We want a wooden excavator arm worked by water and syringes, for our range of school science kits. Children of about nine build it at their desks and then see hydraulics at work: push a plunger here, and the arm moves over there. It needs two movements, boom and stick, each worked on its own. No motor or batteries, and the water has to be in sight. We'd sell 20,000 a year, and a complete kit should leave the factory for no more than €4.

Its foot can take up to 140 x 110 mm of desk. It has to carry 10 g of beads without anyone holding the base, dig at desk level at least 60 mm in front of the base, and lift a level bucket over the rim of a 60 mm tub. A child's thumb gives about 10 N comfortably, and the thing must survive a shove of 25 N. Dry, the kit should stay under 100 g, because schools order thirty at a time and we pay the postage. Nothing on it may end in a sharp point. Teachers replace lost syringes from the pharmacy, so the nozzles must be ordinary Luer slip (ISO 80369-7, 4 mm at the tip, 6 % taper).

The children have a small screwdriver and scissors, and the wood must go together without glue. You can add a simple aid if it's needed. The bucket should come off by hand for packing away. The maker is a laser-cutting shop that does wooden craft kits. Changing sheets costs it time, it can pay for one small mould at most, and its people pack boxes but don't assemble.

## Design

**What a thumb and 10 g of beads ask**

1. The worst lift is with the arm stretched out. I estimate stick, bucket and beads at 26 g, centred 177 mm ahead of the mast. With about 0.9 g m for the boom and what hangs on it, the boom needs (4.6 + 0.9) g m x 9.81 = 0.054 N m. The stick needs about 0.021 N m. The hard case is the 25 N shove with the bucket jammed.

**Two joints, two columns of water**

2. Each joint gets a closed circuit: a 10 ml hand syringe, a clear hose and a 3 ml syringe as cylinder. The bores are 15.9 and 9.65 mm, so the areas are 2.71 to 1. A thumb push of 10 N gives 0.5 bar and 3.7 N at the rod, and the rod's 42 mm costs the thumb 15.5 mm. Two 3 ml syringes would ask 42 mm of a child's thumb. So would two 10 ml ones, which also add about 8 g and bring the kit to 96 g.

3. The boom pivots 98 mm above the desk. Its cylinder pivots 54 mm lower on the mast and pushes the boom 87 mm out. The cylinder's 42 mm swings the boom from -9 to 51°. The lever arm is shortest with the boom up, at 26 mm: 3.7 N x 26 mm = 0.096 N m, against 0.054 needed.

4. The stick's cylinder shares the boom's shaft and works a 24 mm tail behind the stick's pivot. Lifting the boom then leaves the stick's angle alone, and five shafts do instead of six. The stick swings from 45 to 150° at most. Its shortest lever arm is 14.7 mm, which gives 0.054 N m. Swinging the stick out is a pull on the plunger: 0.021 N m / 14.7 mm = 1.4 N, or 0.2 bar of suction on 73 mm², well short of the 1 bar at which water parts.

5. There is no bucket joint, since the brief asks for two movements. The lip is set at 122° to the stick, so it lies level for carrying and tips as the stick swings out.

**Staying on its feet**

6. The base is 125 x 97 mm and ends 91 mm ahead of the mast. The front pads sit 0.5 mm from that edge, so it tips about a line 90.5 mm out. There, 26 g x 86.5 mm = 2,250 g mm stands against about 2,630 from the rest. Using all 140 mm by moving the front edge 15 mm forward would steady it, but the teeth reach the desk only about 161 mm from the mast, which would leave 55 mm to dig in.

**One sheet, one joint**

7. All the wood is 2.5 mm plywood, laser cut. One thickness avoids sheet changes, and twelve flat shapes need no moulds. A 4 mm sheet would add about 27 g to some 45 g of wood and break the mass limit. The stresses are low: a 25 N shove puts about 9.2 N on the rod, which bends the two mast plates to about 2 MPa at the lower pivot.

8. Structural corners are tabs in slots. A screwed tab has a 1.8 mm slit, and a 2.3 mm screw driven into it bites 0.25 mm on each side. The tab ends 0.3 mm short of the outer face, so the 5 mm collar pulls the joint shut. Nuts in cross-shaped slots would add a loose piece to every joint.

9. The shafts are 2 mm steel wire, 40 mm long, in bare 2.3 mm holes. The shove bends one to 9.2 N x 24.9 mm / 4 / 0.785 mm³ = 73 MPa, and presses on each hole with 4.6 N / (2 x 2.5 mm²) = 0.9 MPa. At hand speed that needs no bushes. Soft TPU rings on the ends replace grooves and clips, and take the one mould.

**Holding a syringe with flat wood**

10. Two L-shaped cheeks lie against the barrel. Its finger flange sits in a slot in each and takes the thrust. A cross plate joins their feet and a rubber band, in two turns, clamps the pack. The pivot lies 14 mm beside the barrel's axis, so the hose passes the shaft. The pack is 15.8 mm wide between mast plates 17 mm apart.

11. At the rod end, two T-shaped plates catch the thumb disc in their slots, and one screw locks them. The thrust goes from disc to wood to shaft, not through the screw.

12. The end stop for a full push is inside the cylinder. I buy a 3 ml syringe whose plunger has a second disc, which meets the bead in the barrel's mouth.

**A bucket that comes off**

13. The stick's sides end in forks that lap the bucket's top plate by 15 mm. A plain friction fit would vary with sheet and kerf, so each inner prong has a 0.3 mm barb that drops into a hole in the plate. Curling the stick with a 25 N shove pulls at the teeth with 9.2 N x 24 mm / 109 mm = 2 N. I estimate 50 N to push the bucket on or off.

**Made and bought**

- Laser-cut plywood: base, mast plates, boom strips, stick sides and spacers, all bucket plates, cheeks, cross plates, clevis plates. Slots, tabs and forks follow each batch's measured thickness.
- Shafts: C45 wire, straightened, cut, chamfered, tumbled and plated.
- Rings: injection moulded, with 1° draft and the bore's pin in the core half.
- Pads: self-adhesive foam, die cut, 2 mm thick, so the 1.6 mm screw heads clear the desk.
- Bought: four syringes, 3 x 5 mm soft PVC hose, 14 flat-ended screws, two rubber bands.

The hoses push onto the nozzles and hang in free bows of about 200 mm. There is no wiring.

**Building it with little trapped air**

1. Stand the mast in the base, drive four screws from below and stick on the pads.
2. Fill a hand syringe, fit its hose and press until water stands at the free end.
3. Push the closed cylinder's piston to its floor, slip on the cross plate, then join the full hose.
4. Add cheeks, rubber band and clevis plates. Build the second circuit alike.
5. Press one ring on each shaft as its head. Pin the lower cylinder to the mast, then the upper one with the boom, and the lower rod end to the boom. Screw the stick's sides to its spacers, then pin the stick to the boom and to the upper rod end.
6. Screw the bucket together and push it into the forks.

Pushed on by eye, a ring could clamp the plates. So the bucket's top plate, still loose then, sets the rings: its edge presses the ring until the floor of a blind slot meets the shaft's end. One slot is 2.7 mm deep, for the boom's three shafts, and one 5.4 mm, for the others. For service, rings and bucket pull off; a cylinder comes out of its cradle once the cradle's shaft is out and the rubber band is off.

**Against the brief**

The model that follows still lacks the raised pivots, the wooden end stop and the fit for other makes of syringe called for below, and it can't be released without them.

- Two separate movements, water in sight, no batteries: met.
- Foot: met, 125 x 97 mm.
- 10 g with the base free: to be tested. I estimate tipping at 14 g. The bucket holds far more sand than that, and a full one needs a hand on the base.
- Digging 60 mm ahead: met as drawn, about 70 mm. With the pivots raised for the tub it is about 61 mm, to be checked.
- Level bucket over a 60 mm tub: missed for a tub in front of the base. With the boom up the level bucket clears 74 mm, but it is then partly above the base; wholly in front of it, it clears about 48 mm. From the top, the stick can still swing out and tip beads into the tub. Both mast pivots must go up by 13 mm: 48 + 13 = 61 mm. The boom then falls further before the base catches the bucket, so a firm stop for the top of its swing and a hold against its weight have to be worked out with them. Raising the pivots also costs about 9 of the 70 mm for digging. Tub and digging then pass by only about 1 mm each, so both have to be checked on a built arm.
- 10 N thumb: met on torque, before seal friction, which is to be tested. With a load far out, the thumb must stay on the plunger.
- 25 N shove: to be tested. It gives 1.3 bar, against about 3 bar estimated for the hoses. The stop disc laps its bead by only 0.15 mm; the wooden stop that is to take over from it needs the same test.
- Under 100 g dry: 88 g estimated, to be weighed.
- No sharp points: met. Rubber bands hold the cylinders' packs, since a child's scissors can leave a sharp stub on a cable tie; their grip on the pack has to be tested. Screws end flat, teeth have 0.8 mm flats and shafts are chamfered.
- Luer slip: met, 4 mm at the tip with a 6 % taper. Replacing a lost 3 ml syringe from the pharmacy: missed. It must also fit the cradle and clevis and have the second disc, which not every pharmacy's will. So the end stop must move into the wood, perhaps at the cost of some swing, and cradle and clevis have to be worked out for the barrels, flanges and thumb discs of the common makes.
- Tools: met. The bucket's top plate sets the rings, so no aid has to be supplied. Wood joined without glue: met.
- No assembly at the maker: met, the child fits every piece, down to the pads. Built by children of about nine: not shown. A class has to try it, above all driving the screws, pressing on the rings and filling the circuits.
- Bucket off by hand: to be tested at 50 N.
- €4: not costed. One sheet thickness, bought syringes, a single mould and assembly by the child serve it, but bought pieces, cutting, mould and packing have to be priced at 20,000 a year before release.
- Sheet changes and moulds: met, one thickness and one mould.

One more weakness stays open: with the boom below 10°, a folded stick can land the bucket on the base. Folded right in, the teeth touch the lower cradle. The child feels both as a stall. The buyer has yet to say whether that will do, and the 25 N shove must be tried in both positions.

design.py (build123d, millimetres) builds the pieces and their assembly, and ends with product, the parts list, where each made piece names the folder of its shop programs. Its other words: bodies: what moves as one, the first standing still; joins: how the copies of a body hold; joints: a tree, each at 0 in the pose drawn; flexible: thin and springy; stops: copies that meet at the end of a range; loops: pins that close a linkage; couples: gears, screws, belts and cables; cables: drawn only; order: each copy with the way it comes from, and how far; show: about six seconds of the product at work; beside: lies by the product; tube: a soft hose that may be pinched shut; slings: cloth or cord fast to two bodies; digs: goes into the ground; carries: the load of its use; yearly: how many are made in a year; spec: the ratings, loads, sizes and flows of such a product; drives: what moves each axis; tools: tool points with their payload.

FILE: design.py
"""Hydraulic excavator kit: laser-cut plywood, two axes, each worked by a pair of water-filled syringes."""
from math import acos, asin, atan, atan2, cos, degrees, dist, pi, radians, sin, sqrt, tan

from build123d import *


# Plywood and its joints
PLY = 2.5  # basswood model plywood; set to each batch's measured thickness, and all slots, tabs and forks follow
SLOT_W = PLY + 0.1
TAB_PLAY, TAB_LEAD = 0.25, 0.4
SCREW_TAB, PLAIN_TAB = 8, 6
TAB_H = PLY - 0.3  # a tab ends short of the outer face, so that the screw's collar draws the joint shut
SLIT_W, SLIT_DEPTH = 1.8, 4.2  # the screw's pilot; its depth counts from the tab's shoulder
PIVOT_D = 2.3
SIDE_PLAY = 0.2  # set by sliding the rings along their shafts

# Base and mast
PAD_W, PAD_H, PAD_R, PAD_INSET = 12, 2, 1, (6.5, 10)  # right out at the base's ends, against tipping
BASE_L, BASE_W, BASE_R, BASE_REAR = 125, 97, 5, 34
MAST_H, MAST_FOOT, MAST_TOP, MAST_R, MAST_GAP = 100, 22.5, 13.5, 5, 17
MAST_TAB_PITCH = 11
BOOM_PIVOT_H = 93.5
CRADLE_PIVOT_X, CRADLE_PIVOT_H = 6.5, 39.5

# Boom and stick
BOOM_L, BOOM_ROD_AT, BOOM_W, BOOM_END, BOOM_R = 113, 87, 13.5, 8, 5.5
STICK_L, STICK_TAIL, STICK_END, STICK_W, STICK_R = 78.5, 24, 8, 13, 4.5
SPACER_AT, SPACER_W = (16, 46.5), 11
FORK_DEPTH, FORK_LEAD = 15, 0.4  # the prongs lap the bucket's top plate by this depth

# The bucket's catch. Each fork's root enters a notch in the top plate and centres it. The fork narrows toward its tips, and a barb on
# the inner prong drops into a hole that the outer prong covers. The prongs spring apart by half the barb's height each, at about 18 N
# a fork; the bucket goes on and comes off with some 50 N, and digging asks 2 N at most
NOTCH_L, CATCH_L, FORK_GRIP = 1.5, 2.6, 0.05
BARB_AT, BARB_H, BARB_FLANK, BARB_CREST = 11.7, 0.3, 0.5, 1

# Bucket: four plates whose inner faces follow one another round from the stick
BUCKET_GAP = 44
TOP_L, BACK_L, LIP_L = 25.2, 19.8, 30.5
BUCKET_SLOPES = (0, -40, -87, -122)
PLATE_GAP = 0.3
SCREW_TAB_AT = 12.7
BUCKET_RIM, BUCKET_R, BUCKET_HORN, HORN_R = 4.2, 16, 2.5, 0.5
RIM_END, MOUTH_END = (22, BUCKET_RIM), (24.5, -1.2)  # the clipped corner, along and outside the lip
TEETH, TOOTH_L, TOOTH_FLAT = 6, 6, 0.8

# Cradle and clevis
CRADLE_OFFSET, CHEEK_W, CHEEK_L = 14, 12, 71
LUG_W, LUG_END, LUG_R, LUG_ROOT_R, HEEL_R = 10, 6, 2.5, 3, 1
HEAD_W, HEAD_L, HEAD_TAPER, HEAD_R = 14.5, 8, 1.5, 0.5
FLANGE_AT, FLANGE_SLOT = 67, (1.8, 12.2)
NOZZLE_HOLE = 6.5
CLEVIS_W, CLEVIS_L, CLEVIS_HEAD, CLEVIS_R = 16.5, 13.5, 9, 2.5
STEM_W, STEM_END, STEM_R, STEM_ROOT_R = 7.5, 4, 2, 0.8
DISC_AT, DISC_SLOT, RIB_SLIT = 9.5, (1.6, 13.4), 1.4
CLEVIS_SCREW_AT = 5.5
BAND_W, BAND_T, BAND_AT = 2.2, 0.7, 60  # two turns, as stretched

# Shafts, rings and screws
SHAFT_D, SHAFT_L, SHAFT_CHAMFER = 2, 40, 0.3
RING_D, RING_L, RING_BORE, RING_CHAMFER, RING_DRAFT, RING_PLAY = 5.5, 3.5, 1.75, 0.4, 1, 0.1  # soft, and stretched onto the shaft
SCREW_D, SCREW_L, SCREW_PITCH, SCREW_CHAMFER = 2.3, 6, 0.8, 0.3  # flat-ended, so that no point stands out of a clevis
COLLAR_D, COLLAR_H, DOME_D, DOME_R, SCREW_HEAD_H = 5, 0.4, 4.4, 1.1, 1.6
RECESS_L, RECESS_W, RECESS_DEPTH = 3, 0.7, 1.2

# Syringes: 3 ml cylinders and 10 ml hand pumps. Barrels are measured from the finger flange, plungers from the thumb disc.
LUER_TIP, LUER_L, LUER_TAPER, LUER_BORE = 4, 8, 0.06, 2  # Luer slip, ISO 80369-7
FLANGE_T, FLOOR_T, DISC_T, RIB_T = 1.5, 0.8, 1.3, 1
BEAD_H, BEAD_L, BEAD_AT = 0.25, 1, 2  # keeps the plunger in
CARRIER_T, CARRIER_PLAY = 1, 0.1  # the disc behind the piston
STROKE = 42  # of a cylinder: just past the 3 ml mark a second disc, which also guides the plunger, meets the bead
SEAL_SQUEEZE, SEAL_RELIEF, SEAL_LIP = 0.2, 0.3, 1.4
TICK_W, TICK_DEPTH, TICK_ARCS = 0.4, 0.15, (40, 75)
GRIP_PITCH, GRIP_W, GRIP_DEPTH = 1, 0.5, 0.15  # ridges on the finger side of the flange's ears
SHOULDER_R, RIB_BLEND = 0.7, 14
CYLINDER = dict(bore=9.65, od=10.8, length=64, cone=1.5, flange=(21.5, 12), ear_r=3.5, grips=4, ml=3, ticks=30, major=5,
                plunger=70, disc=13, ribs=8.4, neck=5.5, neck_l=3, taper_l=13, seal=5, lips=2, button=(3.6, 5.4, 1.4, 1.6))
HAND = dict(bore=15.9, od=17.3, length=76, cone=2.5, flange=(32, 20), ear_r=3, grips=6, ml=10, ticks=20, major=2,
            plunger=86, disc=16.5, ribs=14, neck=9.5, neck_l=13, taper_l=9, seal=6, lips=3, button=(8, 10.6, 1.8, 1.8))

# Hoses: soft PVC. Each end is stretched over a nozzle, where it holds about 3 bar; between them it hangs in a free bow through these points
HOSE_D, HOSE_BORE = 5, 3
CUFF_D, CUFF_SHORT, CUFF_GRIP, CUFF_RUN = 5.6, 1.5, 0.15, 3
HOSE_BOWS = ([(-21, -6, 29), (-25, -21, 16), (-23, -41, 9.5), (-16, -59, 6.5), (-5, -74, 5), (11, -86, 4.5), (30, -91, 5), (53, -92, 7)],
             [(-25, -3, 93), (-28, -9, 80), (-26, -18, 66), (-21, -29, 51), (-12, -40, 38.5), (2.5, -52, 25), (18, -60, 16), (34, -64.5, 11), (51, -65, 8.5)])
WATER_LINE = 0.2

BOOM_ANGLE = 32.5  # above level
STICK_ANGLE, STICK_OUT = 90.3, 150  # inside angle to the boom: as it stands, and where the two clevises meet
BOOM_HAND = dict(at=(162, -70), heading=12.5, out=40.5, roll=0)
STICK_HAND = dict(at=(153, -40.5), heading=15, out=44, roll=20)
THUMB_FORCE, THUMB_PEAK, THUMB_SPEED = 10, 25, 10  # N, N, mm/s
FILLED_GRAMS, WATER_GRAMS = 105, 17


def polar(start, length, angle):
    return start[0] + length * cos(radians(angle)), start[1] + length * sin(radians(angle))


def beside(start, angle, along, across):
    return polar(polar(start, along, angle), across, angle + 90)


def cylinder_pose(pivot, rod_end):
    """Slope of a cylinder's axis, and the rod end's distance along it from the cradle's pivot."""
    span = dist(pivot, rod_end)
    slope = atan2(rod_end[1] - pivot[1], rod_end[0] - pivot[0]) - asin(CRADLE_OFFSET / span)
    return degrees(slope), sqrt(span**2 - CRADLE_OFFSET**2)


def spanned(link_a, link_b, reach):
    """Angle between the two links that a cylinder spans at this reach."""
    return degrees(acos((link_a**2 + link_b**2 - reach**2 - CRADLE_OFFSET**2) / (2 * link_a * link_b)))


def flange_roll(size):
    """A loose syringe lies on the slanted edge of its finger flange, rolled by this angle."""
    length, width = size["flange"]
    return degrees(asin((width / 2 - size["ear_r"]) / (length / 2 - size["ear_r"])))


def area(size):
    return pi * size["bore"] ** 2 / 4


# The five shafts, as (x, z): P1 lower cradle, P2 boom and upper cradle, P3 lower rod end, P4 stick, P5 upper rod end
DECK = PAD_H + PLY
STICK_SLOPE = BOOM_ANGLE + STICK_ANGLE - 180
P1 = (CRADLE_PIVOT_X, DECK + CRADLE_PIVOT_H)
P2 = (0, DECK + BOOM_PIVOT_H)
P3 = polar(P2, BOOM_ROD_AT, BOOM_ANGLE)
P4 = polar(P2, BOOM_L, BOOM_ANGLE)
P5 = polar(P4, -STICK_TAIL, STICK_SLOPE)
LOWER_SLOPE, LOWER_REACH = cylinder_pose(P1, P3)
UPPER_SLOPE, UPPER_REACH = cylinder_pose(P2, P5)
RATIO = area(HAND) / area(CYLINDER)

# Travel. The end stops are inside the cylinders: the piston on the floor, and the stop disc on the bead, which takes the 9 N of a
# hard push with the two cradles still 4 apart. The boom runs from about -9 to 51 degrees, the stick from 45 to 150.
# As on any digger, the axes can also bring the bucket against the machine itself, and the hand then feels it stall:
# below boom 10 it lands on the base (stick 60 to 107) or the ground, and folded in, its teeth touch the lower cradle
# (stick 45 with the boom up, 50 as it stands, 65 with it down). With the boom up, the clevises meet 5 degrees early.
CLOSED_REACH = FLANGE_AT - CYLINDER["length"] + FLOOR_T + CYLINDER["seal"] + CYLINDER["plunger"] + DISC_AT
OPEN_REACH = CLOSED_REACH + STROKE
STOP_DISC_AT = CYLINDER["length"] - FLOOR_T - CYLINDER["seal"] - STROKE - BEAD_AT - CARRIER_T  # behind the piston
MAST_SLOPE = degrees(atan2(P1[1] - P2[1], P1[0] - P2[0]))
BOOM_RANGE = [MAST_SLOPE + spanned(dist(P1, P2), BOOM_ROD_AT, reach) for reach in (CLOSED_REACH, OPEN_REACH)]
STICK_RANGE = [180 - spanned(BOOM_L, STICK_TAIL, OPEN_REACH), STICK_OUT]

# Middle planes of the paired plates
MAST_Y = (MAST_GAP + PLY) / 2
BOOM_Y = MAST_Y + PLY + SIDE_PLAY
BUCKET_Y = (BUCKET_GAP + PLY) / 2
CHEEK_Y = (CYLINDER["od"] + PLY) / 2

# Two blind slots in the edge of the bucket's top plate set the rings: one for the boom's three shafts, one for the other two
GAUGE_Y = (-4, 4)
GAUGE_DEPTHS = [SHAFT_L / 2 - y - PLY / 2 - RING_PLAY - RING_L for y in (BOOM_Y, MAST_Y)]
MAST_TABS = (-MAST_TAB_PITCH / 2, MAST_TAB_PITCH / 2)

# A clevis's two plates meet at their tips and lean apart over the plunger's rib. Pinched so, they are locked by one screw that
# bites in both; the thrust goes from the thumb disc through their slots to the shaft, and none through the screw.
CLEVIS_LEAN = degrees(atan(RIB_T / 2 / (STEM_END + DISC_AT + DISC_SLOT[0] / 2)))
CLEVIS_SEAT = PLY + (STEM_END + CLEVIS_SCREW_AT + COLLAR_D / 2) * tan(radians(CLEVIS_LEAN))

# Where each bucket plate's inner face begins, from the top plate's leading edge, and where its tabs sit
PLATE_LENGTHS = (TOP_L, BACK_L, BACK_L, LIP_L)
PLATE_STARTS = [(0, -PLY / 2)]
for length, slope in zip(PLATE_LENGTHS[:-1], BUCKET_SLOPES):
    PLATE_STARTS.append(polar(PLATE_STARTS[-1], length + PLATE_GAP, slope))
PLATE_TABS = [beside(start, slope, along, PLY / 2) for start, slope, along
              in zip(PLATE_STARTS, BUCKET_SLOPES, (SCREW_TAB_AT, BACK_L / 2, BACK_L / 2, SCREW_TAB_AT))]


def corners(sketch, *points):
    """The sketch's vertices at these points."""
    return [min(sketch.vertices(), key=lambda v: dist((v.X, v.Y), at)) for at in points]


def tabs(width, gap):
    """Sketch of two tabs with a lead-in, for side plates that stand `gap` apart along y."""
    with BuildSketch() as outline:
        Rectangle(width, gap + 2 * TAB_H)
        chamfer(outline.vertices(), TAB_LEAD)
    return outline.sketch


def make_base():
    with BuildPart() as base:
        with BuildSketch():
            with Locations((BASE_L / 2 - BASE_REAR, 0)):
                RectangleRounded(BASE_L, BASE_W, BASE_R)
            with GridLocations(MAST_TAB_PITCH, 2 * MAST_Y, 2, 2):
                Rectangle(SCREW_TAB + TAB_PLAY, SLOT_W, mode=Mode.SUBTRACT)
        extrude(amount=PLY / 2, both=True)
    return base.part


def make_mast_plate():
    tab = tabs(SCREW_TAB, 0)
    with BuildPart() as plate:
        with BuildSketch() as outline:
            Polygon((-MAST_FOOT / 2, 0), (MAST_FOOT / 2, 0), (MAST_TOP / 2, MAST_H), (-MAST_TOP / 2, MAST_H), align=None)
            fillet(outline.vertices().group_by(Axis.Y)[-1], MAST_R)
            with Locations(*[(x, 0) for x in MAST_TABS]):
                add(tab)
                Rectangle(SLIT_W, 2 * SLIT_DEPTH, mode=Mode.SUBTRACT)
            with Locations((0, BOOM_PIVOT_H), (CRADLE_PIVOT_X, CRADLE_PIVOT_H)):
                Circle(PIVOT_D / 2, mode=Mode.SUBTRACT)
        extrude(amount=PLY / 2, both=True)
    return plate.part


def make_boom_strip():
    with BuildPart() as strip:
        with BuildSketch():
            with Locations((BOOM_L / 2, 0)):
                RectangleRounded(BOOM_L + 2 * BOOM_END, BOOM_W, BOOM_R)
            with Locations((0, 0), (BOOM_ROD_AT, 0), (BOOM_L, 0)):
                Circle(PIVOT_D / 2, mode=Mode.SUBTRACT)
        extrude(amount=PLY / 2, both=True)
    return strip.part


def make_stick_side():
    tail, jaw = STICK_TAIL + STICK_END, PLY / 2
    foot, crest = FORK_GRIP - jaw, FORK_GRIP + BARB_H - jaw
    inner = [(NOTCH_L, jaw - SLOT_W), (BARB_AT, foot), (BARB_AT + BARB_FLANK, crest), (BARB_AT + BARB_FLANK + BARB_CREST, crest),
             (FORK_DEPTH, -jaw - FORK_LEAD)]
    outer = [(FORK_DEPTH, jaw + FORK_LEAD), (FORK_DEPTH - FORK_LEAD, jaw), (NOTCH_L, jaw)]
    with BuildPart() as side:
        with BuildSketch():
            with Locations(((STICK_L - tail) / 2, 0)):
                RectangleRounded(STICK_L + tail, STICK_W, STICK_R)
            with Locations((STICK_L - FORK_DEPTH, 0)):
                Polygon(*inner, *outer, align=None, mode=Mode.SUBTRACT)
            with Locations(*[(x, 0) for x in SPACER_AT]):
                Rectangle(SCREW_TAB + TAB_PLAY, SLOT_W, mode=Mode.SUBTRACT)
            with Locations((0, 0), (-STICK_TAIL, 0)):
                Circle(PIVOT_D / 2, mode=Mode.SUBTRACT)
        extrude(amount=PLY / 2, both=True)
    return side.part


def make_stick_spacer():
    ends = tabs(SCREW_TAB, MAST_GAP)
    with BuildPart() as spacer:
        with BuildSketch():
            Rectangle(SPACER_W, MAST_GAP)
            add(ends)
            with GridLocations(0, MAST_GAP, 1, 2):
                Rectangle(SLIT_W, 2 * SLIT_DEPTH, mode=Mode.SUBTRACT)
        extrude(amount=PLY / 2, both=True)
    return spacer.part


def make_bucket_side():
    bends = [polar(start, BUCKET_RIM / cos(radians(before - after) / 2), (before + after) / 2 + 90)
             for start, before, after in zip(PLATE_STARTS[1:], BUCKET_SLOPES, BUCKET_SLOPES[1:])]
    horn = beside(PLATE_STARTS[0], BUCKET_SLOPES[0], -BUCKET_HORN, BUCKET_RIM)
    clipped = [beside(PLATE_STARTS[-1], BUCKET_SLOPES[-1], *point) for point in (MOUTH_END, RIM_END)]
    with BuildPart() as side:
        with BuildSketch() as outline:
            Polygon(horn, *clipped, *reversed(bends), align=None)
            fillet(corners(outline, *bends), BUCKET_R)
            fillet(corners(outline, horn), HORN_R)
            for at, slope, tab in zip(PLATE_TABS, BUCKET_SLOPES, (SCREW_TAB, PLAIN_TAB, PLAIN_TAB, SCREW_TAB)):
                with Locations(at):
                    Rectangle(tab + TAB_PLAY, SLOT_W, rotation=slope, mode=Mode.SUBTRACT)
        extrude(amount=PLY / 2, both=True)
    return side.part


def make_bucket_top():
    ends, edge, forks = tabs(SCREW_TAB, BUCKET_GAP), -SCREW_TAB_AT, (-MAST_Y, MAST_Y)
    with BuildPart() as top:
        with BuildSketch() as outline:
            with Locations((edge + TOP_L / 2, 0)):
                Rectangle(TOP_L, BUCKET_GAP)
            with Locations(*[(edge, y) for y in forks]):
                Rectangle(2 * NOTCH_L, SLOT_W, mode=Mode.SUBTRACT)
            chamfer(corners(outline, *[(edge, y + flank * SLOT_W / 2) for y in forks for flank in (-1, 1)]), FORK_LEAD)
            add(ends)
            with Locations(*[(edge + BARB_AT + CATCH_L / 2, y) for y in forks]):
                Rectangle(CATCH_L, SLOT_W, mode=Mode.SUBTRACT)
            for y, depth in zip(GAUGE_Y, GAUGE_DEPTHS):
                with Locations((edge, y)):
                    Rectangle(2 * depth, PIVOT_D, mode=Mode.SUBTRACT)
            with GridLocations(0, BUCKET_GAP, 1, 2):
                Rectangle(SLIT_W, 2 * SLIT_DEPTH, mode=Mode.SUBTRACT)
        extrude(amount=PLY / 2, both=True)
    return top.part


def make_bucket_back():
    ends = tabs(PLAIN_TAB, BUCKET_GAP)
    with BuildPart() as back:
        with BuildSketch():
            Rectangle(BACK_L, BUCKET_GAP)
            add(ends)
        extrude(amount=PLY / 2, both=True)
    return back.part


def make_bucket_lip():
    pitch, root = BUCKET_GAP / TEETH, LIP_L - TOOTH_L - SCREW_TAB_AT
    ends = tabs(SCREW_TAB, BUCKET_GAP)
    with BuildPart() as lip:
        with BuildSketch():
            with Locations((-SCREW_TAB_AT, 0)):
                Rectangle(LIP_L - TOOTH_L, BUCKET_GAP, align=(Align.MIN, Align.CENTER))
            with Locations((root, 0)), GridLocations(0, pitch, 1, TEETH):
                Polygon((0, -pitch / 2), (TOOTH_L, -TOOTH_FLAT / 2), (TOOTH_L, TOOTH_FLAT / 2), (0, pitch / 2), align=None)
            add(ends)
            with GridLocations(0, BUCKET_GAP, 1, 2):
                Rectangle(SLIT_W, 2 * SLIT_DEPTH, mode=Mode.SUBTRACT)
        extrude(amount=PLY / 2, both=True)
    return lip.part


def make_cradle_cheek():
    low, high = CRADLE_OFFSET - CHEEK_W / 2, CRADLE_OFFSET + CHEEK_W / 2
    head_low, head_high = CRADLE_OFFSET - HEAD_W / 2, CRADLE_OFFSET + HEAD_W / 2
    head, neck, lug = CHEEK_L - HEAD_L, CHEEK_L - HEAD_L - HEAD_TAPER, LUG_W / 2
    with BuildPart() as cheek:
        with BuildSketch() as outline:
            Polygon((-lug, -LUG_END), (lug, -LUG_END), (lug, low), (neck, low), (head, head_low), (CHEEK_L, head_low),
                    (CHEEK_L, head_high), (head, head_high), (neck, high), (-lug, high), align=None)
            fillet(corners(outline, (-lug, -LUG_END), (lug, -LUG_END)), LUG_R)
            fillet(corners(outline, (lug, low)), LUG_ROOT_R)
            fillet(corners(outline, (-lug, high)), HEEL_R)
            fillet(corners(outline, (CHEEK_L, head_low), (CHEEK_L, head_high)), HEAD_R)
            Circle(PIVOT_D / 2, mode=Mode.SUBTRACT)
            with Locations((0, CRADLE_OFFSET)):
                Rectangle(SLOT_W, PLAIN_TAB + TAB_PLAY, mode=Mode.SUBTRACT)
            with Locations((FLANGE_AT, CRADLE_OFFSET)):
                Rectangle(*FLANGE_SLOT, mode=Mode.SUBTRACT)
        extrude(amount=PLY / 2, both=True)
    return cheek.part


def make_cross_plate():
    ends = tabs(PLAIN_TAB, CYLINDER["od"])
    with BuildPart() as plate:
        with BuildSketch():
            Rectangle(CHEEK_W, CYLINDER["od"])
            add(ends)
            Circle(NOZZLE_HOLE / 2, mode=Mode.SUBTRACT)
        extrude(amount=PLY / 2, both=True)
    return plate.part


def make_clevis_plate():
    shoulder = CLEVIS_HEAD - CLEVIS_L
    with BuildPart() as plate:
        with BuildSketch() as outline:
            with Locations((CLEVIS_HEAD / 2 - CLEVIS_L, 0)):
                RectangleRounded(CLEVIS_HEAD, CLEVIS_W, CLEVIS_R)
            with Locations(((STEM_END - DISC_AT) / 2, 0)):
                RectangleRounded(STEM_END + DISC_AT, STEM_W, STEM_R)
            fillet(corners(outline, (shoulder, STEM_W / 2), (shoulder, -STEM_W / 2)), STEM_ROOT_R)
            with Locations((-DISC_AT, 0)):
                Rectangle(*DISC_SLOT, mode=Mode.SUBTRACT)
                Rectangle(CLEVIS_L, RIB_SLIT, align=(Align.MAX, Align.CENTER), mode=Mode.SUBTRACT)
            Circle(PIVOT_D / 2, mode=Mode.SUBTRACT)
            with Locations((-CLEVIS_SCREW_AT, 0)):
                Circle(SLIT_W / 2, mode=Mode.SUBTRACT)
        extrude(amount=PLY / 2, both=True)
    return plate.part


def make_pad():
    with BuildPart() as pad:
        with BuildSketch():
            RectangleRounded(PAD_W, PAD_W, PAD_R)
        extrude(amount=PAD_H)
    return pad.part


def make_shaft():
    with BuildPart() as shaft:
        Cylinder(SHAFT_D / 2, SHAFT_L)
        chamfer(shaft.edges().filter_by(GeomType.CIRCLE), SHAFT_CHAMFER)
    return shaft.part


def make_ring():
    bore, top = RING_BORE / 2, RING_D / 2 - RING_L * tan(radians(RING_DRAFT))
    with BuildPart() as ring:
        with BuildSketch(Plane.XZ) as profile:
            Polygon((bore, 0), (RING_D / 2, 0), (top, RING_L), (bore, RING_L), align=None)
            chamfer(corners(profile, (bore, 0), (bore, RING_L)), RING_CHAMFER)
            fillet(corners(profile, (top, RING_L)), RING_CHAMFER)
        revolve(axis=Axis.Z)
    return ring.part


def make_screw():
    """Cross-recessed tapping screw with a collar."""
    with BuildPart() as screw:
        with BuildSketch(Plane.XZ) as profile:
            Polygon((0, -SCREW_L), (SCREW_D / 2, -SCREW_L), (SCREW_D / 2, 0), (COLLAR_D / 2, 0),
                    (COLLAR_D / 2, COLLAR_H), (DOME_D / 2, COLLAR_H), (DOME_D / 2, SCREW_HEAD_H), (0, SCREW_HEAD_H), align=None)
            chamfer(corners(profile, (SCREW_D / 2, -SCREW_L)), SCREW_CHAMFER)
            fillet(corners(profile, (DOME_D / 2, SCREW_HEAD_H)), DOME_R)
        revolve(axis=Axis.Z)
        with BuildSketch(Plane.XZ, Plane.YZ):
            Polygon((-RECESS_L / 2, SCREW_HEAD_H), (-RECESS_W / 2, SCREW_HEAD_H - RECESS_DEPTH),
                    (RECESS_W / 2, SCREW_HEAD_H - RECESS_DEPTH), (RECESS_L / 2, SCREW_HEAD_H), align=None)
        extrude(amount=RECESS_W / 2, both=True, mode=Mode.SUBTRACT)
    return screw.part


def make_rubber_band():
    """Stretched round a cradle in two turns, which lie side by side."""
    width = 2 * CHEEK_Y + PLY
    with BuildPart() as band:
        with BuildSketch():
            RectangleRounded(width + 2 * BAND_T, CHEEK_W + 2 * BAND_T, BAND_T)
            Rectangle(width, CHEEK_W, mode=Mode.SUBTRACT)
        extrude(amount=BAND_W / 2, both=True)
    return band.part


def barrel(size):
    """The nozzle points to -z and the scale faces +y."""
    inner, outer, shoulder, cone = size["bore"] / 2, size["od"] / 2, -size["length"], size["cone"]
    root, tip = shoulder - cone, shoulder - cone - LUER_L
    flange_l, flange_w = size["flange"]
    ear, roll = flange_l / 2 - size["ear_r"], flange_roll(size)
    flank = [polar((0, 0), flange_w / 2, 90 - roll), polar((ear, 0), size["ear_r"], 90 - roll)]
    step = 1000 * size["ml"] / area(size) / size["ticks"]
    with BuildPart() as part:
        with BuildSketch():
            Circle(flange_w / 2)
            with Locations((ear, 0), (-ear, 0)):
                Circle(size["ear_r"])
            with PolarLocations(0, 2):
                Polygon(*[(x, -y) for x, y in flank], *reversed(flank), align=None)
            Circle(outer, mode=Mode.SUBTRACT)
        extrude(amount=FLANGE_T / 2, both=True)
        with BuildSketch(Plane.XY.offset(-FLANGE_T / 2)):
            with PolarLocations((outer + flange_l / 2) / 2, 2), GridLocations(GRIP_PITCH, 0, size["grips"], 1):
                Rectangle(GRIP_W, flange_w)
        extrude(amount=GRIP_DEPTH, mode=Mode.SUBTRACT)
        with BuildSketch(Plane.XZ) as wall:
            Polygon((LUER_BORE / 2, tip), (LUER_TIP / 2, tip), ((LUER_TIP + LUER_TAPER * LUER_L) / 2, root), (outer, shoulder),
                    (outer, FLANGE_T / 2), (inner, FLANGE_T / 2), (inner, BEAD_L - BEAD_AT), (inner - BEAD_H, BEAD_H - BEAD_AT),
                    (inner - BEAD_H, -BEAD_AT), (inner, -BEAD_AT), (inner, shoulder + FLOOR_T), (LUER_BORE / 2, root + FLOOR_T), align=None)
            fillet(corners(wall, (outer, shoulder), (LUER_TIP / 2, root)), SHOULDER_R)
        revolve(axis=Axis.Z)
        for arc, major in zip(TICK_ARCS, (False, True)):
            marks = [k for k in range(size["ticks"] + 1) if (k % size["major"] == 0) == major]
            with BuildSketch(Plane.XZ.rotated((0, 0, 90 - TICK_ARCS[0] / 2))):
                with Locations(*[(outer, shoulder + FLOOR_T + k * step) for k in marks]):
                    Rectangle(2 * TICK_DEPTH, TICK_W)
            revolve(axis=Axis.Z, revolution_arc=arc, mode=Mode.SUBTRACT)
    return part.part


def button(size):
    """Half section of the knob that holds the rubber piston, from the piston's back face."""
    neck_d, knob_d, neck_l, knob_l = size["button"]
    return [(0, 0), (0, -neck_l - knob_l), (knob_d / 2, -neck_l - knob_l), (knob_d / 2, -neck_l), (neck_d / 2, -neck_l), (neck_d / 2, 0)]


def plunger(size, discs=(0,)):
    """Thumb disc, four ribs, the knob for the piston, and discs at these distances behind the piston."""
    end, rib, neck = -size["plunger"], size["ribs"] / 2, size["neck"] / 2
    taper = [(rib, -size["neck_l"] - size["taper_l"]), (neck, -size["neck_l"])]
    with BuildPart() as part:
        Cylinder(size["disc"] / 2, DISC_T)
        fillet(part.edges().filter_by(GeomType.CIRCLE), DISC_T / 3)
        with BuildSketch(Plane.XZ, Plane.YZ) as ribs:
            Polygon((0, end), (rib, end), *taper, (neck, 0), (0, 0), align=None)
            fillet(corners(ribs, *taper), RIB_BLEND)
            mirror(about=Plane.YZ)
        extrude(amount=RIB_T / 2, both=True)
        with BuildSketch(*[Plane.XY.offset(end + at) for at in discs]):
            Circle(size["bore"] / 2 - CARRIER_PLAY)
        extrude(amount=CARRIER_T)
        with BuildSketch(Plane.XZ):
            with Locations((0, end)):
                Polygon(*button(size), align=None)
        revolve(axis=Axis.Z)
    return part.part


def piston(size):
    """Rubber cup with sealing lips, which are a little larger than the bore."""
    bore, front = size["bore"] / 2, -size["seal"]
    lip, waist = bore + SEAL_SQUEEZE, bore - SEAL_RELIEF
    pitch = (size["seal"] - SEAL_LIP) / (size["lips"] - 1)
    with BuildPart() as part:
        with BuildSketch(Plane.XZ):
            with BuildLine():
                Polyline((waist, 0), (0, 0), (0, front - size["cone"]), (LUER_BORE / 2, front - size["cone"]), (waist, front))
                for k in range(size["lips"]):
                    z = front + k * pitch
                    if k:
                        Line((waist, z - pitch + SEAL_LIP), (waist, z))
                    ThreePointArc((waist, z), (lip, z + SEAL_LIP / 2), (waist, z + SEAL_LIP))
            make_face()
            Polygon(*button(size), align=None, mode=Mode.SUBTRACT)
        revolve(axis=Axis.Z)
    return part.part


def make_cylinder_barrel():
    return barrel(CYLINDER)


def make_cylinder_plunger():
    return plunger(CYLINDER, discs=(0, STOP_DISC_AT))


def make_cylinder_piston():
    return piston(CYLINDER)


def make_hand_barrel():
    return barrel(HAND)


def make_hand_plunger():
    return plunger(HAND)


def make_hand_piston():
    return piston(HAND)


def link(pivot, slope):
    """A link's frame: x along it, y across it, z along its shaft toward -y."""
    return Pos(pivot[0], 0, pivot[1]) * Rot(90, 0, 0) * Rot(0, 0, slope)


def across(frame, at, slope=0):
    """A plate that spans between a link's two sides."""
    return frame * Pos(*at) * Rot(0, 0, slope) * Rot(90, 0, 0)


def outward(frame, at, half_width):
    """Two places on a link's outer faces, z pointing out: the near one, then the far one."""
    return [frame * Pos(*at) * Rot(turn, 0, 0) * Pos(0, 0, half_width) for turn in (0, 180)]


def leaning(clevis, side):
    """The near (1) or far (-1) plate of a clevis."""
    return clevis * Pos(STEM_END, 0) * Rot(0, side * CLEVIS_LEAN, 0) * Pos(-STEM_END, 0, side * PLY / 2)


def on_table(hand):
    """A hand syringe's axis at its flange; it lies on the flange's edge and the barrel's shoulder."""
    rest = HAND["flange"][1] / 2
    droop = degrees(atan((rest - HAND["od"] / 2) / HAND["length"]))
    return Pos(*hand["at"], rest) * Rot(0, 0, hand["heading"]) * Rot(0, 90 - droop, 0) * Rot(0, 0, 90)


MAST, BOOM, STICK = link((0, DECK), 0), link(P2, BOOM_ANGLE), link(P4, STICK_SLOPE)
BUCKET = STICK * Pos(STICK_L - FORK_DEPTH, 0)
CRADLES = [link(P1, LOWER_SLOPE), link(P2, UPPER_SLOPE)]
CLEVISES = [link(P3, LOWER_SLOPE), link(P5, UPPER_SLOPE)]
BARRELS = [cradle * Pos(FLANGE_AT, CRADLE_OFFSET) * Rot(0, 90, 0) for cradle in CRADLES]
RODS = [clevis * Pos(-DISC_AT, 0) * Rot(0, 90, 0) for clevis in CLEVISES]
HAND_BARRELS = [on_table(hand) * Rot(0, 0, flange_roll(HAND)) for hand in (BOOM_HAND, STICK_HAND)]
HAND_RODS = [on_table(hand) * Pos(0, 0, hand["out"]) * Rot(0, 0, hand["roll"]) for hand in (BOOM_HAND, STICK_HAND)]
SHAFTS = [(P1, MAST_Y), (P2, BOOM_Y), (P3, BOOM_Y), (P4, BOOM_Y), (P5, MAST_Y)]
NEAR_FAR = (1, -1)


def nozzles(n):
    """The tips of the two nozzles that hose n joins, z pointing into each barrel."""
    return [place * Pos(0, 0, -size["length"] - size["cone"] - LUER_L) for place, size in ((BARRELS[n], CYLINDER), (HAND_BARRELS[n], HAND))]


def hose_path(n):
    start, end = [tip * Pos(0, 0, -CUFF_RUN) for tip in nozzles(n)]
    points = [start.position, *map(Vector, HOSE_BOWS[n]), end.position]
    return Edge.make_spline(points, tangents=[-Plane(start).z_dir, Plane(end).z_dir], scale=False)


def hose(n):
    """Drawn where it lies."""
    bow, seat = hose_path(n), LUER_L - CUFF_SHORT
    tip, mouth, run = LUER_TIP / 2 - CUFF_GRIP, (LUER_TIP + LUER_TAPER * seat) / 2 - CUFF_GRIP, CUFF_RUN / 2
    ends = [Plane(nozzle) for nozzle in nozzles(n)]
    first, last = [end.origin + end.z_dir * seat for end in ends]
    with BuildPart() as part:
        with BuildLine() as path:
            Line(first, bow @ 0)
            add(bow)
            Line(bow @ 1, last)
        with BuildSketch(ends[0].offset(seat)):
            Circle(HOSE_D / 2)
            Circle(HOSE_BORE / 2, mode=Mode.SUBTRACT)
        sweep(path=path.wire())
        for end in ends:
            section, axis = Plane(end.origin, x_dir=end.x_dir, z_dir=-end.y_dir), Axis(end.origin, end.z_dir)
            with BuildSketch(section):
                Polygon((LUER_TIP / 2, -run), (CUFF_D / 2, 0), (CUFF_D / 2, seat), (LUER_TIP / 2, seat), align=None)
            revolve(axis=axis)
            with BuildSketch(section):
                Polygon((0, -run), (LUER_BORE / 2, -run), (tip, 0), (mouth, seat), (0, seat), align=None)
            revolve(axis=axis, mode=Mode.SUBTRACT)
    return part.part


def make_boom_hose():
    return hose(0)


def make_stick_hose():
    return hose(1)

if __name__ == "__main__":
    base, mast_plate, boom_strip = make_base(), make_mast_plate(), make_boom_strip()
    stick_side, stick_spacer = make_stick_side(), make_stick_spacer()
    bucket_side, bucket_top, bucket_back, bucket_lip = make_bucket_side(), make_bucket_top(), make_bucket_back(), make_bucket_lip()
    cradle_cheek, cross_plate, clevis_plate = make_cradle_cheek(), make_cross_plate(), make_clevis_plate()
    pad, shaft, ring, screw, rubber_band = make_pad(), make_shaft(), make_ring(), make_screw(), make_rubber_band()
    cylinder_barrel, cylinder_plunger, cylinder_piston = make_cylinder_barrel(), make_cylinder_plunger(), make_cylinder_piston()
    hand_barrel, hand_plunger, hand_piston = make_hand_barrel(), make_hand_plunger(), make_hand_piston()
    pads = GridLocations(BASE_L - 2 * PAD_INSET[0], BASE_W - 2 * PAD_INSET[1], 2, 2)
    assembly = Compound(children=[
        Pos(0, 0, DECK - PLY / 2) * base,  # Base-1
        *[Pos(BASE_L / 2 - BASE_REAR, 0) * place * pad for place in pads],  # Pad
        *[MAST * Pos(0, 0, s * MAST_Y) * mast_plate for s in NEAR_FAR],  # Mast plate
        *[BOOM * Pos(0, 0, s * BOOM_Y) * boom_strip for s in NEAR_FAR],  # Boom strip
        *[STICK * Pos(0, 0, s * MAST_Y) * stick_side for s in NEAR_FAR],  # Stick side
        *[across(STICK, (x, 0)) * stick_spacer for x in SPACER_AT],  # Stick spacer
        *[BUCKET * Pos(0, 0, s * BUCKET_Y) * bucket_side for s in NEAR_FAR],  # Bucket side
        across(BUCKET, PLATE_TABS[0], BUCKET_SLOPES[0]) * bucket_top,  # Bucket top-1
        *[across(BUCKET, PLATE_TABS[k], BUCKET_SLOPES[k]) * bucket_back for k in (1, 2)],  # Bucket back
        across(BUCKET, PLATE_TABS[3], BUCKET_SLOPES[3]) * bucket_lip,  # Bucket lip-1
        *[cradle * Pos(0, 0, s * CHEEK_Y) * cradle_cheek for cradle in CRADLES for s in NEAR_FAR],  # Cradle cheek
        *[across(cradle, (0, CRADLE_OFFSET), 90) * cross_plate for cradle in CRADLES],  # Cross plate
        *[leaning(clevis, s) * clevis_plate for clevis in CLEVISES for s in NEAR_FAR],  # Clevis plate
        *[cradle * Pos(BAND_AT, CRADLE_OFFSET) * Rot(0, 90, 0) * rubber_band for cradle in CRADLES],  # Rubber band
        *[place * cylinder_barrel for place in BARRELS],  # Cylinder barrel
        *[place * cylinder_plunger for place in RODS],  # Cylinder plunger
        *[place * Pos(0, 0, -CYLINDER["plunger"]) * cylinder_piston for place in RODS],  # Cylinder piston
        *[place * hand_barrel for place in HAND_BARRELS],  # Hand barrel
        *[place * hand_plunger for place in HAND_RODS],  # Hand plunger
        *[place * Pos(0, 0, -HAND["plunger"]) * hand_piston for place in HAND_RODS],  # Hand piston
        Pos(0, 0, 0) * make_boom_hose(),  # Boom hose-1
        Pos(0, 0, 0) * make_stick_hose(),  # Stick hose-1
        *[link(pivot, 0) * shaft for pivot, _ in SHAFTS],  # Shaft
        *[place * ring for pivot, y in SHAFTS for place in outward(link(pivot, 0), (0, 0), y + PLY / 2 + RING_PLAY)],  # Ring
        *[Pos(x, -s * MAST_Y, PAD_H) * Rot(180, 0, 0) * screw for s in NEAR_FAR for x in MAST_TABS],  # Screw
        *[place * screw for x in SPACER_AT for place in outward(STICK, (x, 0), MAST_Y + PLY / 2)],  # Screw
        *[place * screw for k in (0, 3) for place in outward(BUCKET, PLATE_TABS[k], BUCKET_Y + PLY / 2)],  # Screw
        *[clevis * Pos(-CLEVIS_SCREW_AT, 0, CLEVIS_SEAT) * screw for clevis in CLEVISES],  # Screw
    ])


def copies(piece, *numbers):
    return [f"{piece}-{n}" for n in numbers]


def point(frame, x=0, y=0, z=0):
    return list((frame * Pos(x, y, z)).position)


def way(frame, x=0, y=0, z=0):
    return list(Vector(point(frame, x, y, z)) - frame.position)


def pivot_at(pivot):
    return [pivot[0], 0, pivot[1]]


def lower_reach(boom_angle):
    return cylinder_pose(P1, polar(P2, BOOM_ROD_AT, boom_angle))[1]


def upper_reach(stick_angle):
    return cylinder_pose((0, 0), polar((BOOM_L, 0), STICK_TAIL, stick_angle))[1]


NEAR, FAR, UP, DOWN = [0, -1, 0], [0, 1, 0], [0, 0, 1], [0, 0, -1]
LOWER_STROKE = [lower_reach(angle) - LOWER_REACH for angle in BOOM_RANGE]
UPPER_STROKE = [upper_reach(angle) - UPPER_REACH for angle in reversed(STICK_RANGE)]

# The cylinders' lever arms as drawn: the rod's travel for one radian of the joint
BOOM_ARM = (lower_reach(BOOM_ANGLE + 0.5) - lower_reach(BOOM_ANGLE - 0.5)) / radians(1)
STICK_ARM = (upper_reach(STICK_ANGLE - 0.5) - upper_reach(STICK_ANGLE + 0.5)) / radians(1)


def drive(joint, n, arm):
    # The thumb is the motor. These hold as drawn; at the shortest lever arm the boom has 0.10 N m and the stick 0.05
    return {"joint": joint, "by": [f"Cylinder barrel-{n}", f"Cylinder plunger-{n}"], "rated": round(THUMB_FORCE / RATIO * arm / 1000, 3),
            "peak": round(THUMB_PEAK / RATIO * arm / 1000, 3), "speed": round(degrees(THUMB_SPEED * RATIO / arm))}


def piston_face(rod, size):
    return point(rod, z=-size["plunger"] - size["seal"] - size["cone"])


def water(n, cradle, rod, hand):
    """Centre line of the water that stands in hose n, from piston to piston."""
    path, steps = hose_path(n), 12
    inside = [["frame" if k else cradle, list(path @ (k / steps)), list(path % (k / steps))] for k in range(steps + 1)]
    return {"d": WATER_LINE, "finish": "clear", "through": [
        [rod, piston_face(RODS[n], CYLINDER), way(RODS[n], z=-1)], *inside, [hand, piston_face(HAND_RODS[n], HAND), way(HAND_RODS[n], z=1)]]}


def flow(n):
    return {"of": "water", "bar": round(10 * THUMB_PEAK / area(HAND), 1), "bore": LUER_BORE,
            "in": point(HAND_BARRELS[n], z=FLOOR_T - HAND["length"]), "out": point(BARRELS[n], z=FLOOR_T - CYLINDER["length"])}


def pump_steps(n):
    """The hand syringe is filled, takes its hose, and is pressed, nozzle up, until water stands at the hose's free end."""
    return {"group": f"pump {n}", "steps": [
        {"put": [f"Hand barrel-{n}", f"Hand plunger-{n}", f"Hand piston-{n}"]},
        {"put": [HOSES[n - 1]], "from": way(HAND_BARRELS[n - 1], z=-1), "travel": 15}]}


def circuit_steps(n):
    """The full hose goes onto the bare cylinder while its piston is on the floor, so no air is shut in; the pump then runs the rod out."""
    frame, near, far = CRADLES[n - 1], 2 * n - 1, 2 * n
    return {"group": f"circuit {n}", "steps": [
        {"put": [f"Cylinder barrel-{n}", f"Cylinder plunger-{n}", f"Cylinder piston-{n}"]},
        {"put": [f"Cross plate-{n}"], "from": way(frame, x=-1), "travel": 15},
        {"put": [f"@pump {n}"], "from": way(frame, x=-1), "travel": 15},
        {"put": [f"Cradle cheek-{far}"], "from": FAR, "travel": 15},
        {"put": [f"Cradle cheek-{near}"], "from": NEAR, "travel": 15},
        {"put": [f"Rubber band-{n}"], "in_place": "tied"},
        {"put": [f"Clevis plate-{far}"], "from": FAR, "travel": 15},
        {"put": [f"Clevis plate-{near}"], "from": NEAR, "travel": 15},
        {"put": [f"Screw-{12 + n}"], "from": NEAR, "travel": 15}]}


# Each ring is pressed on with the edge of the loose bucket top, until the floor of a blind slot meets the shaft's end:
# the slot is 2.7 deep for the boom's three shafts, 5.4 for the other two.
# The shaft's other end is backed up, so the plates take none of the force and keep their side play.
def pin_steps(n, *plates):
    """The near ring goes on at the bench and is the shaft's head; plates are threaded on up to it."""
    return {"group": f"pin {n}", "steps": [
        {"put": [f"Shaft-{n}"]},
        {"put": [f"Ring-{2 * n - 1}"], "from": NEAR, "travel": 15},
        *[{"put": [plate], "from": FAR, "travel": 45} for plate in plates]]}


def push_pin(n):
    return {"put": [f"@pin {n}"], "from": NEAR, "travel": 45}


def far_ring(n):
    return {"put": [f"Ring-{2 * n}"], "from": FAR, "travel": 15}


PLYWOOD = ("Base", "Mast plate", "Boom strip", "Stick side", "Stick spacer", "Bucket side", "Bucket top", "Bucket back", "Bucket lip",
           "Cradle cheek", "Cross plate", "Clevis plate")
HOSES = ["Boom hose-1", "Stick hose-1"]
SYRINGE_3, SYRINGE_10 = "syringe 3 ml, Luer slip, with back stop (hydraulic cylinder)", "syringe 10 ml, Luer slip (hand pump)"

product = {
    "name": "Hydraulic excavator arm kit",
    "yearly": 20000,
    "pieces": {
        **{name: {"folder": name.lower().replace(" ", "_"), "material": "plywood", "finish": "plywood"} for name in PLYWOOD},
        "Pad": {"folder": "pad", "material": "foam", "finish": "black foam"},
        "Shaft": {"folder": "shaft", "material": "steel C45", "finish": "nickel"},
        "Ring": {"folder": "ring", "material": "TPU", "finish": "#ff7a14 plastic"},
        "Screw": {"bought": "tapping screw with collar, cross recess, flat end, PWB 2.3 x 6", "material": "steel", "finish": "nickel", "grams": 0.3,
                  "threads": [{"male": True, "d": SCREW_D, "pitch": -SCREW_PITCH, "from": [0, 0, 0], "to": [0, 0, -SCREW_L]}]},
        **{name: {"bought": "hose 3 x 5, clear soft PVC, 70 Shore A, cut to length", "material": "TPE", "finish": "clear", "tube": HOSE_D, "grams": 3}
           for name in ("Boom hose", "Stick hose")},
        "Rubber band": {"bought": "rubber band, 20 mm across, 1.5 x 1", "material": "rubber", "finish": "black rubber", "grams": 0.1, "flexible": True},
        "Cylinder barrel": {"bought": SYRINGE_3, "material": "PP", "finish": "clear", "grams": 1.4},
        "Cylinder plunger": {"bought": SYRINGE_3, "material": "PP", "finish": "#efe9e8 plastic", "grams": 1.2},
        "Cylinder piston": {"bought": SYRINGE_3, "material": "rubber", "finish": "black rubber", "grams": 0.4},
        "Hand barrel": {"bought": SYRINGE_10, "material": "PP", "finish": "clear", "grams": 3.1},
        "Hand plunger": {"bought": SYRINGE_10, "material": "PP", "finish": "#efe9e8 plastic", "grams": 2.8},
        "Hand piston": {"bought": SYRINGE_10, "material": "rubber", "finish": "black rubber", "grams": 1.2},
    },
    "bodies": {
        # Each shaft with its rings turns freely in all the plates that it passes; it counts with one pair of them
        # The hand barrels lie loose on the table or are held in the hand; they count with the frame
        "frame": ["Base-1"],
        "boom": [*copies("Boom strip", 1, 2), *copies("Shaft", 3, 4), *copies("Ring", 5, 6, 7, 8)],
        "stick": [*copies("Stick side", 1, 2), *copies("Stick spacer", 1, 2), *copies("Bucket side", 1, 2), "Bucket top-1",
                  *copies("Bucket back", 1, 2), "Bucket lip-1", *copies("Screw", *range(5, 13)), "Shaft-5", *copies("Ring", 9, 10)],
        "lower cradle": [*copies("Cradle cheek", 1, 2), "Cross plate-1", "Rubber band-1", "Cylinder barrel-1"],
        "upper cradle": [*copies("Cradle cheek", 3, 4), "Cross plate-2", "Rubber band-2", "Cylinder barrel-2"],
        "lower rod": ["Cylinder plunger-1", "Cylinder piston-1", *copies("Clevis plate", 1, 2), "Screw-13"],
        "upper rod": ["Cylinder plunger-2", "Cylinder piston-2", *copies("Clevis plate", 3, 4), "Screw-14"],
        "boom plunger": ["Hand plunger-1", "Hand piston-1"],
        "stick plunger": ["Hand plunger-2", "Hand piston-2"],
    },
    "joins": [
        *[[f"Pad-{n}", "Base-1", "glue"] for n in range(1, 5)],
        *[[f"Ring-{n}", f"Shaft-{(n + 1) // 2}", "press"] for n in range(1, 11)],
        *[["Bucket top-1", f"Stick side-{n}", "snap"] for n in (1, 2)],
        *[[f"Rubber band-{(n + 1) // 2}", f"Cradle cheek-{n}", "tie"] for n in range(1, 5)],  # two turns, held by their stretch
        *[[line, f"{end}-{n}", "press"] for n, line in enumerate(HOSES, 1) for end in ("Cylinder barrel", "Hand barrel")],
    ],
    "slings": [[line, "frame", cradle] for line, cradle in zip(HOSES, ("lower cradle", "upper cradle"))],  # hoses that flex, and stop nothing
    "joints": [
        {"name": "boom", "type": "hinge", "on": "frame", "moves": "boom", "at": pivot_at(P2), "axis": NEAR,
         "range": [angle - BOOM_ANGLE for angle in BOOM_RANGE]},
        {"name": "stick", "type": "hinge", "on": "boom", "moves": "stick", "at": pivot_at(P4), "axis": NEAR,
         "range": [angle - STICK_ANGLE for angle in STICK_RANGE]},
        # The cradles don't turn all round: each swings only as far as its rod end leads it
        {"name": "lower cradle", "type": "hinge", "on": "frame", "moves": "lower cradle", "at": pivot_at(P1), "axis": NEAR},
        {"name": "upper cradle", "type": "hinge", "on": "frame", "moves": "upper cradle", "at": pivot_at(P2), "axis": NEAR},
        {"name": "boom cylinder", "type": "slide", "on": "lower cradle", "moves": "lower rod", "at": point(BARRELS[0]),
         "axis": way(BARRELS[0], z=1), "range": LOWER_STROKE},
        {"name": "stick cylinder", "type": "slide", "on": "upper cradle", "moves": "upper rod", "at": point(BARRELS[1]),
         "axis": way(BARRELS[1], z=1), "range": UPPER_STROKE},
        {"name": "boom plunger", "type": "slide", "on": "frame", "moves": "boom plunger", "at": point(HAND_BARRELS[0]),
         "axis": way(HAND_BARRELS[0], z=-1), "range": [s / RATIO for s in LOWER_STROKE]},
        {"name": "stick plunger", "type": "slide", "on": "frame", "moves": "stick plunger", "at": point(HAND_BARRELS[1]),
         "axis": way(HAND_BARRELS[1], z=-1), "range": [s / RATIO for s in UPPER_STROKE]},
    ],
    "stops": [
        {"joint": "boom cylinder", "at": LOWER_STROKE[0], "between": ["Cylinder piston-1", "Cylinder barrel-1"]},
        {"joint": "boom cylinder", "at": LOWER_STROKE[1], "between": ["Cylinder plunger-1", "Cylinder barrel-1"]},
        {"joint": "stick cylinder", "at": UPPER_STROKE[1], "between": ["Cylinder plunger-2", "Cylinder barrel-2"]},
    ],
    "loops": [
        {"between": ["lower rod", "boom"], "at": pivot_at(P3), "axis": NEAR},
        {"between": ["upper rod", "stick"], "at": pivot_at(P5), "axis": NEAR},
    ],
    "couples": [
        {"follows": "boom plunger", "drive": "boom cylinder", "ratio": 1 / RATIO, "cable": True},
        {"follows": "stick plunger", "drive": "stick cylinder", "ratio": 1 / RATIO, "cable": True},
    ],
    "drives": [drive("boom", 1, BOOM_ARM), drive("stick", 2, STICK_ARM)],
    # The load is 10 g of something light, such as beads. At full reach the free base tips from about 14 g; for more, a hand holds it down.
    "tools": [{"on": "Bucket lip-1", "at": point(BUCKET, *beside(PLATE_STARTS[-1], BUCKET_SLOPES[-1], LIP_L, PLY / 2)), "payload_kg": 0.01}],
    # No electrics. Each axis has one closed circuit of 8 to 9 ml: thumb, 10 ml syringe, hose, 3 ml cylinder.
    # 10 N on a plunger gives 0.5 bar and 3.7 N at the rod; pulling it draws the rod back.
    # Seal friction holds the empty arm; with a load far out the thumb stays on the plunger.
    "cables": [water(0, "lower cradle", "lower rod", "boom plunger"), water(1, "upper cradle", "upper rod", "stick plunger")],
    "order": [
        {"put": ["Base-1"]},
        {"put": copies("Mast plate", 1, 2), "from": UP, "travel": 15},
        {"put": copies("Screw", 1, 2, 3, 4), "from": DOWN, "travel": 15},
        {"put": copies("Pad", 1, 2, 3, 4), "from": DOWN, "travel": 10},
        # At each pivot one hand holds the cradle, clevis or stick, and the other pushes the pin through
        pump_steps(1), circuit_steps(1), pin_steps(1),
        {"put": ["@circuit 1"], "from": UP, "travel": 110},
        push_pin(1), far_ring(1),
        pump_steps(2), circuit_steps(2), pin_steps(2, "Boom strip-1"),
        {"put": ["@circuit 2"], "from": UP, "travel": 150},
        push_pin(2),
        pin_steps(3), push_pin(3),
        {"put": ["Boom strip-2"], "from": FAR, "travel": 20},
        far_ring(2), far_ring(3),
        {"group": "stick", "steps": [
            {"put": ["Stick side-2"]},
            {"put": copies("Stick spacer", 1, 2), "from": NEAR, "travel": 15},
            {"put": copies("Screw", 6, 8), "from": FAR, "travel": 15},
            {"put": ["Stick side-1"], "from": NEAR, "travel": 15},
            {"put": copies("Screw", 5, 7), "from": NEAR, "travel": 15}]},
        pin_steps(4),
        {"put": ["@stick"], "from": way(STICK, y=1), "travel": 40},
        push_pin(4), far_ring(4),
        pin_steps(5), push_pin(5), far_ring(5),
        {"group": "bucket", "steps": [
            {"put": ["Bucket side-2"]},
            *[{"put": [plate], "from": NEAR, "travel": 50} for plate in ("Bucket top-1", "Bucket back-1", "Bucket back-2", "Bucket lip-1")],
            {"put": copies("Screw", 10, 12), "from": FAR, "travel": 15},
            {"put": ["Bucket side-1"], "from": NEAR, "travel": 15},
            {"put": copies("Screw", 9, 11), "from": NEAR, "travel": 15}]},
        {"put": ["@bucket"], "from": way(STICK, x=1), "travel": 30},
    ],
    "show": [
        {"move": {"boom": 12, "stick": 50}, "seconds": 1.3},
        {"move": {"boom": -25, "stick": 42}, "seconds": 1.3},
        {"move": {"boom": -20, "stick": 0}, "seconds": 1.1},
        {"move": {"boom": 16, "stick": -28}, "seconds": 1.4},
        {"move": {"boom": 0, "stick": 0}, "seconds": 0.9},
    ],
    "beside": copies("Hand barrel", 1, 2),
    # With the boom low the bucket dips below the pads, into loose sand or past the table's edge; a hard table or the base stops it
    "digs": [*copies("Bucket side", 1, 2), *copies("Bucket back", 1, 2), "Bucket lip-1", *copies("Screw", 11, 12)],
    "carries": [{"on": ["Bucket lip-1"], "newtons": 0.1}],
    "spec": {
        "grams": FILLED_GRAMS - WATER_GRAMS,  # an estimate for the dry kit: the water is no piece and isn't weighed
        "loads": [{"in": f"{end}-{n}", "bar": flow(0)["bar"]} for end in ("Cylinder barrel", "Hand barrel") for n in (1, 2)],
        "flows": [flow(0), flow(1)],
        "work": [{"drive": f"{axis} plunger", "by": "finger", "out": axis, "travel": high - low, "newtons": moment}
                 for axis, (low, high), moment in (("boom", BOOM_RANGE, 120), ("stick", STICK_RANGE, 70))],
    },
}
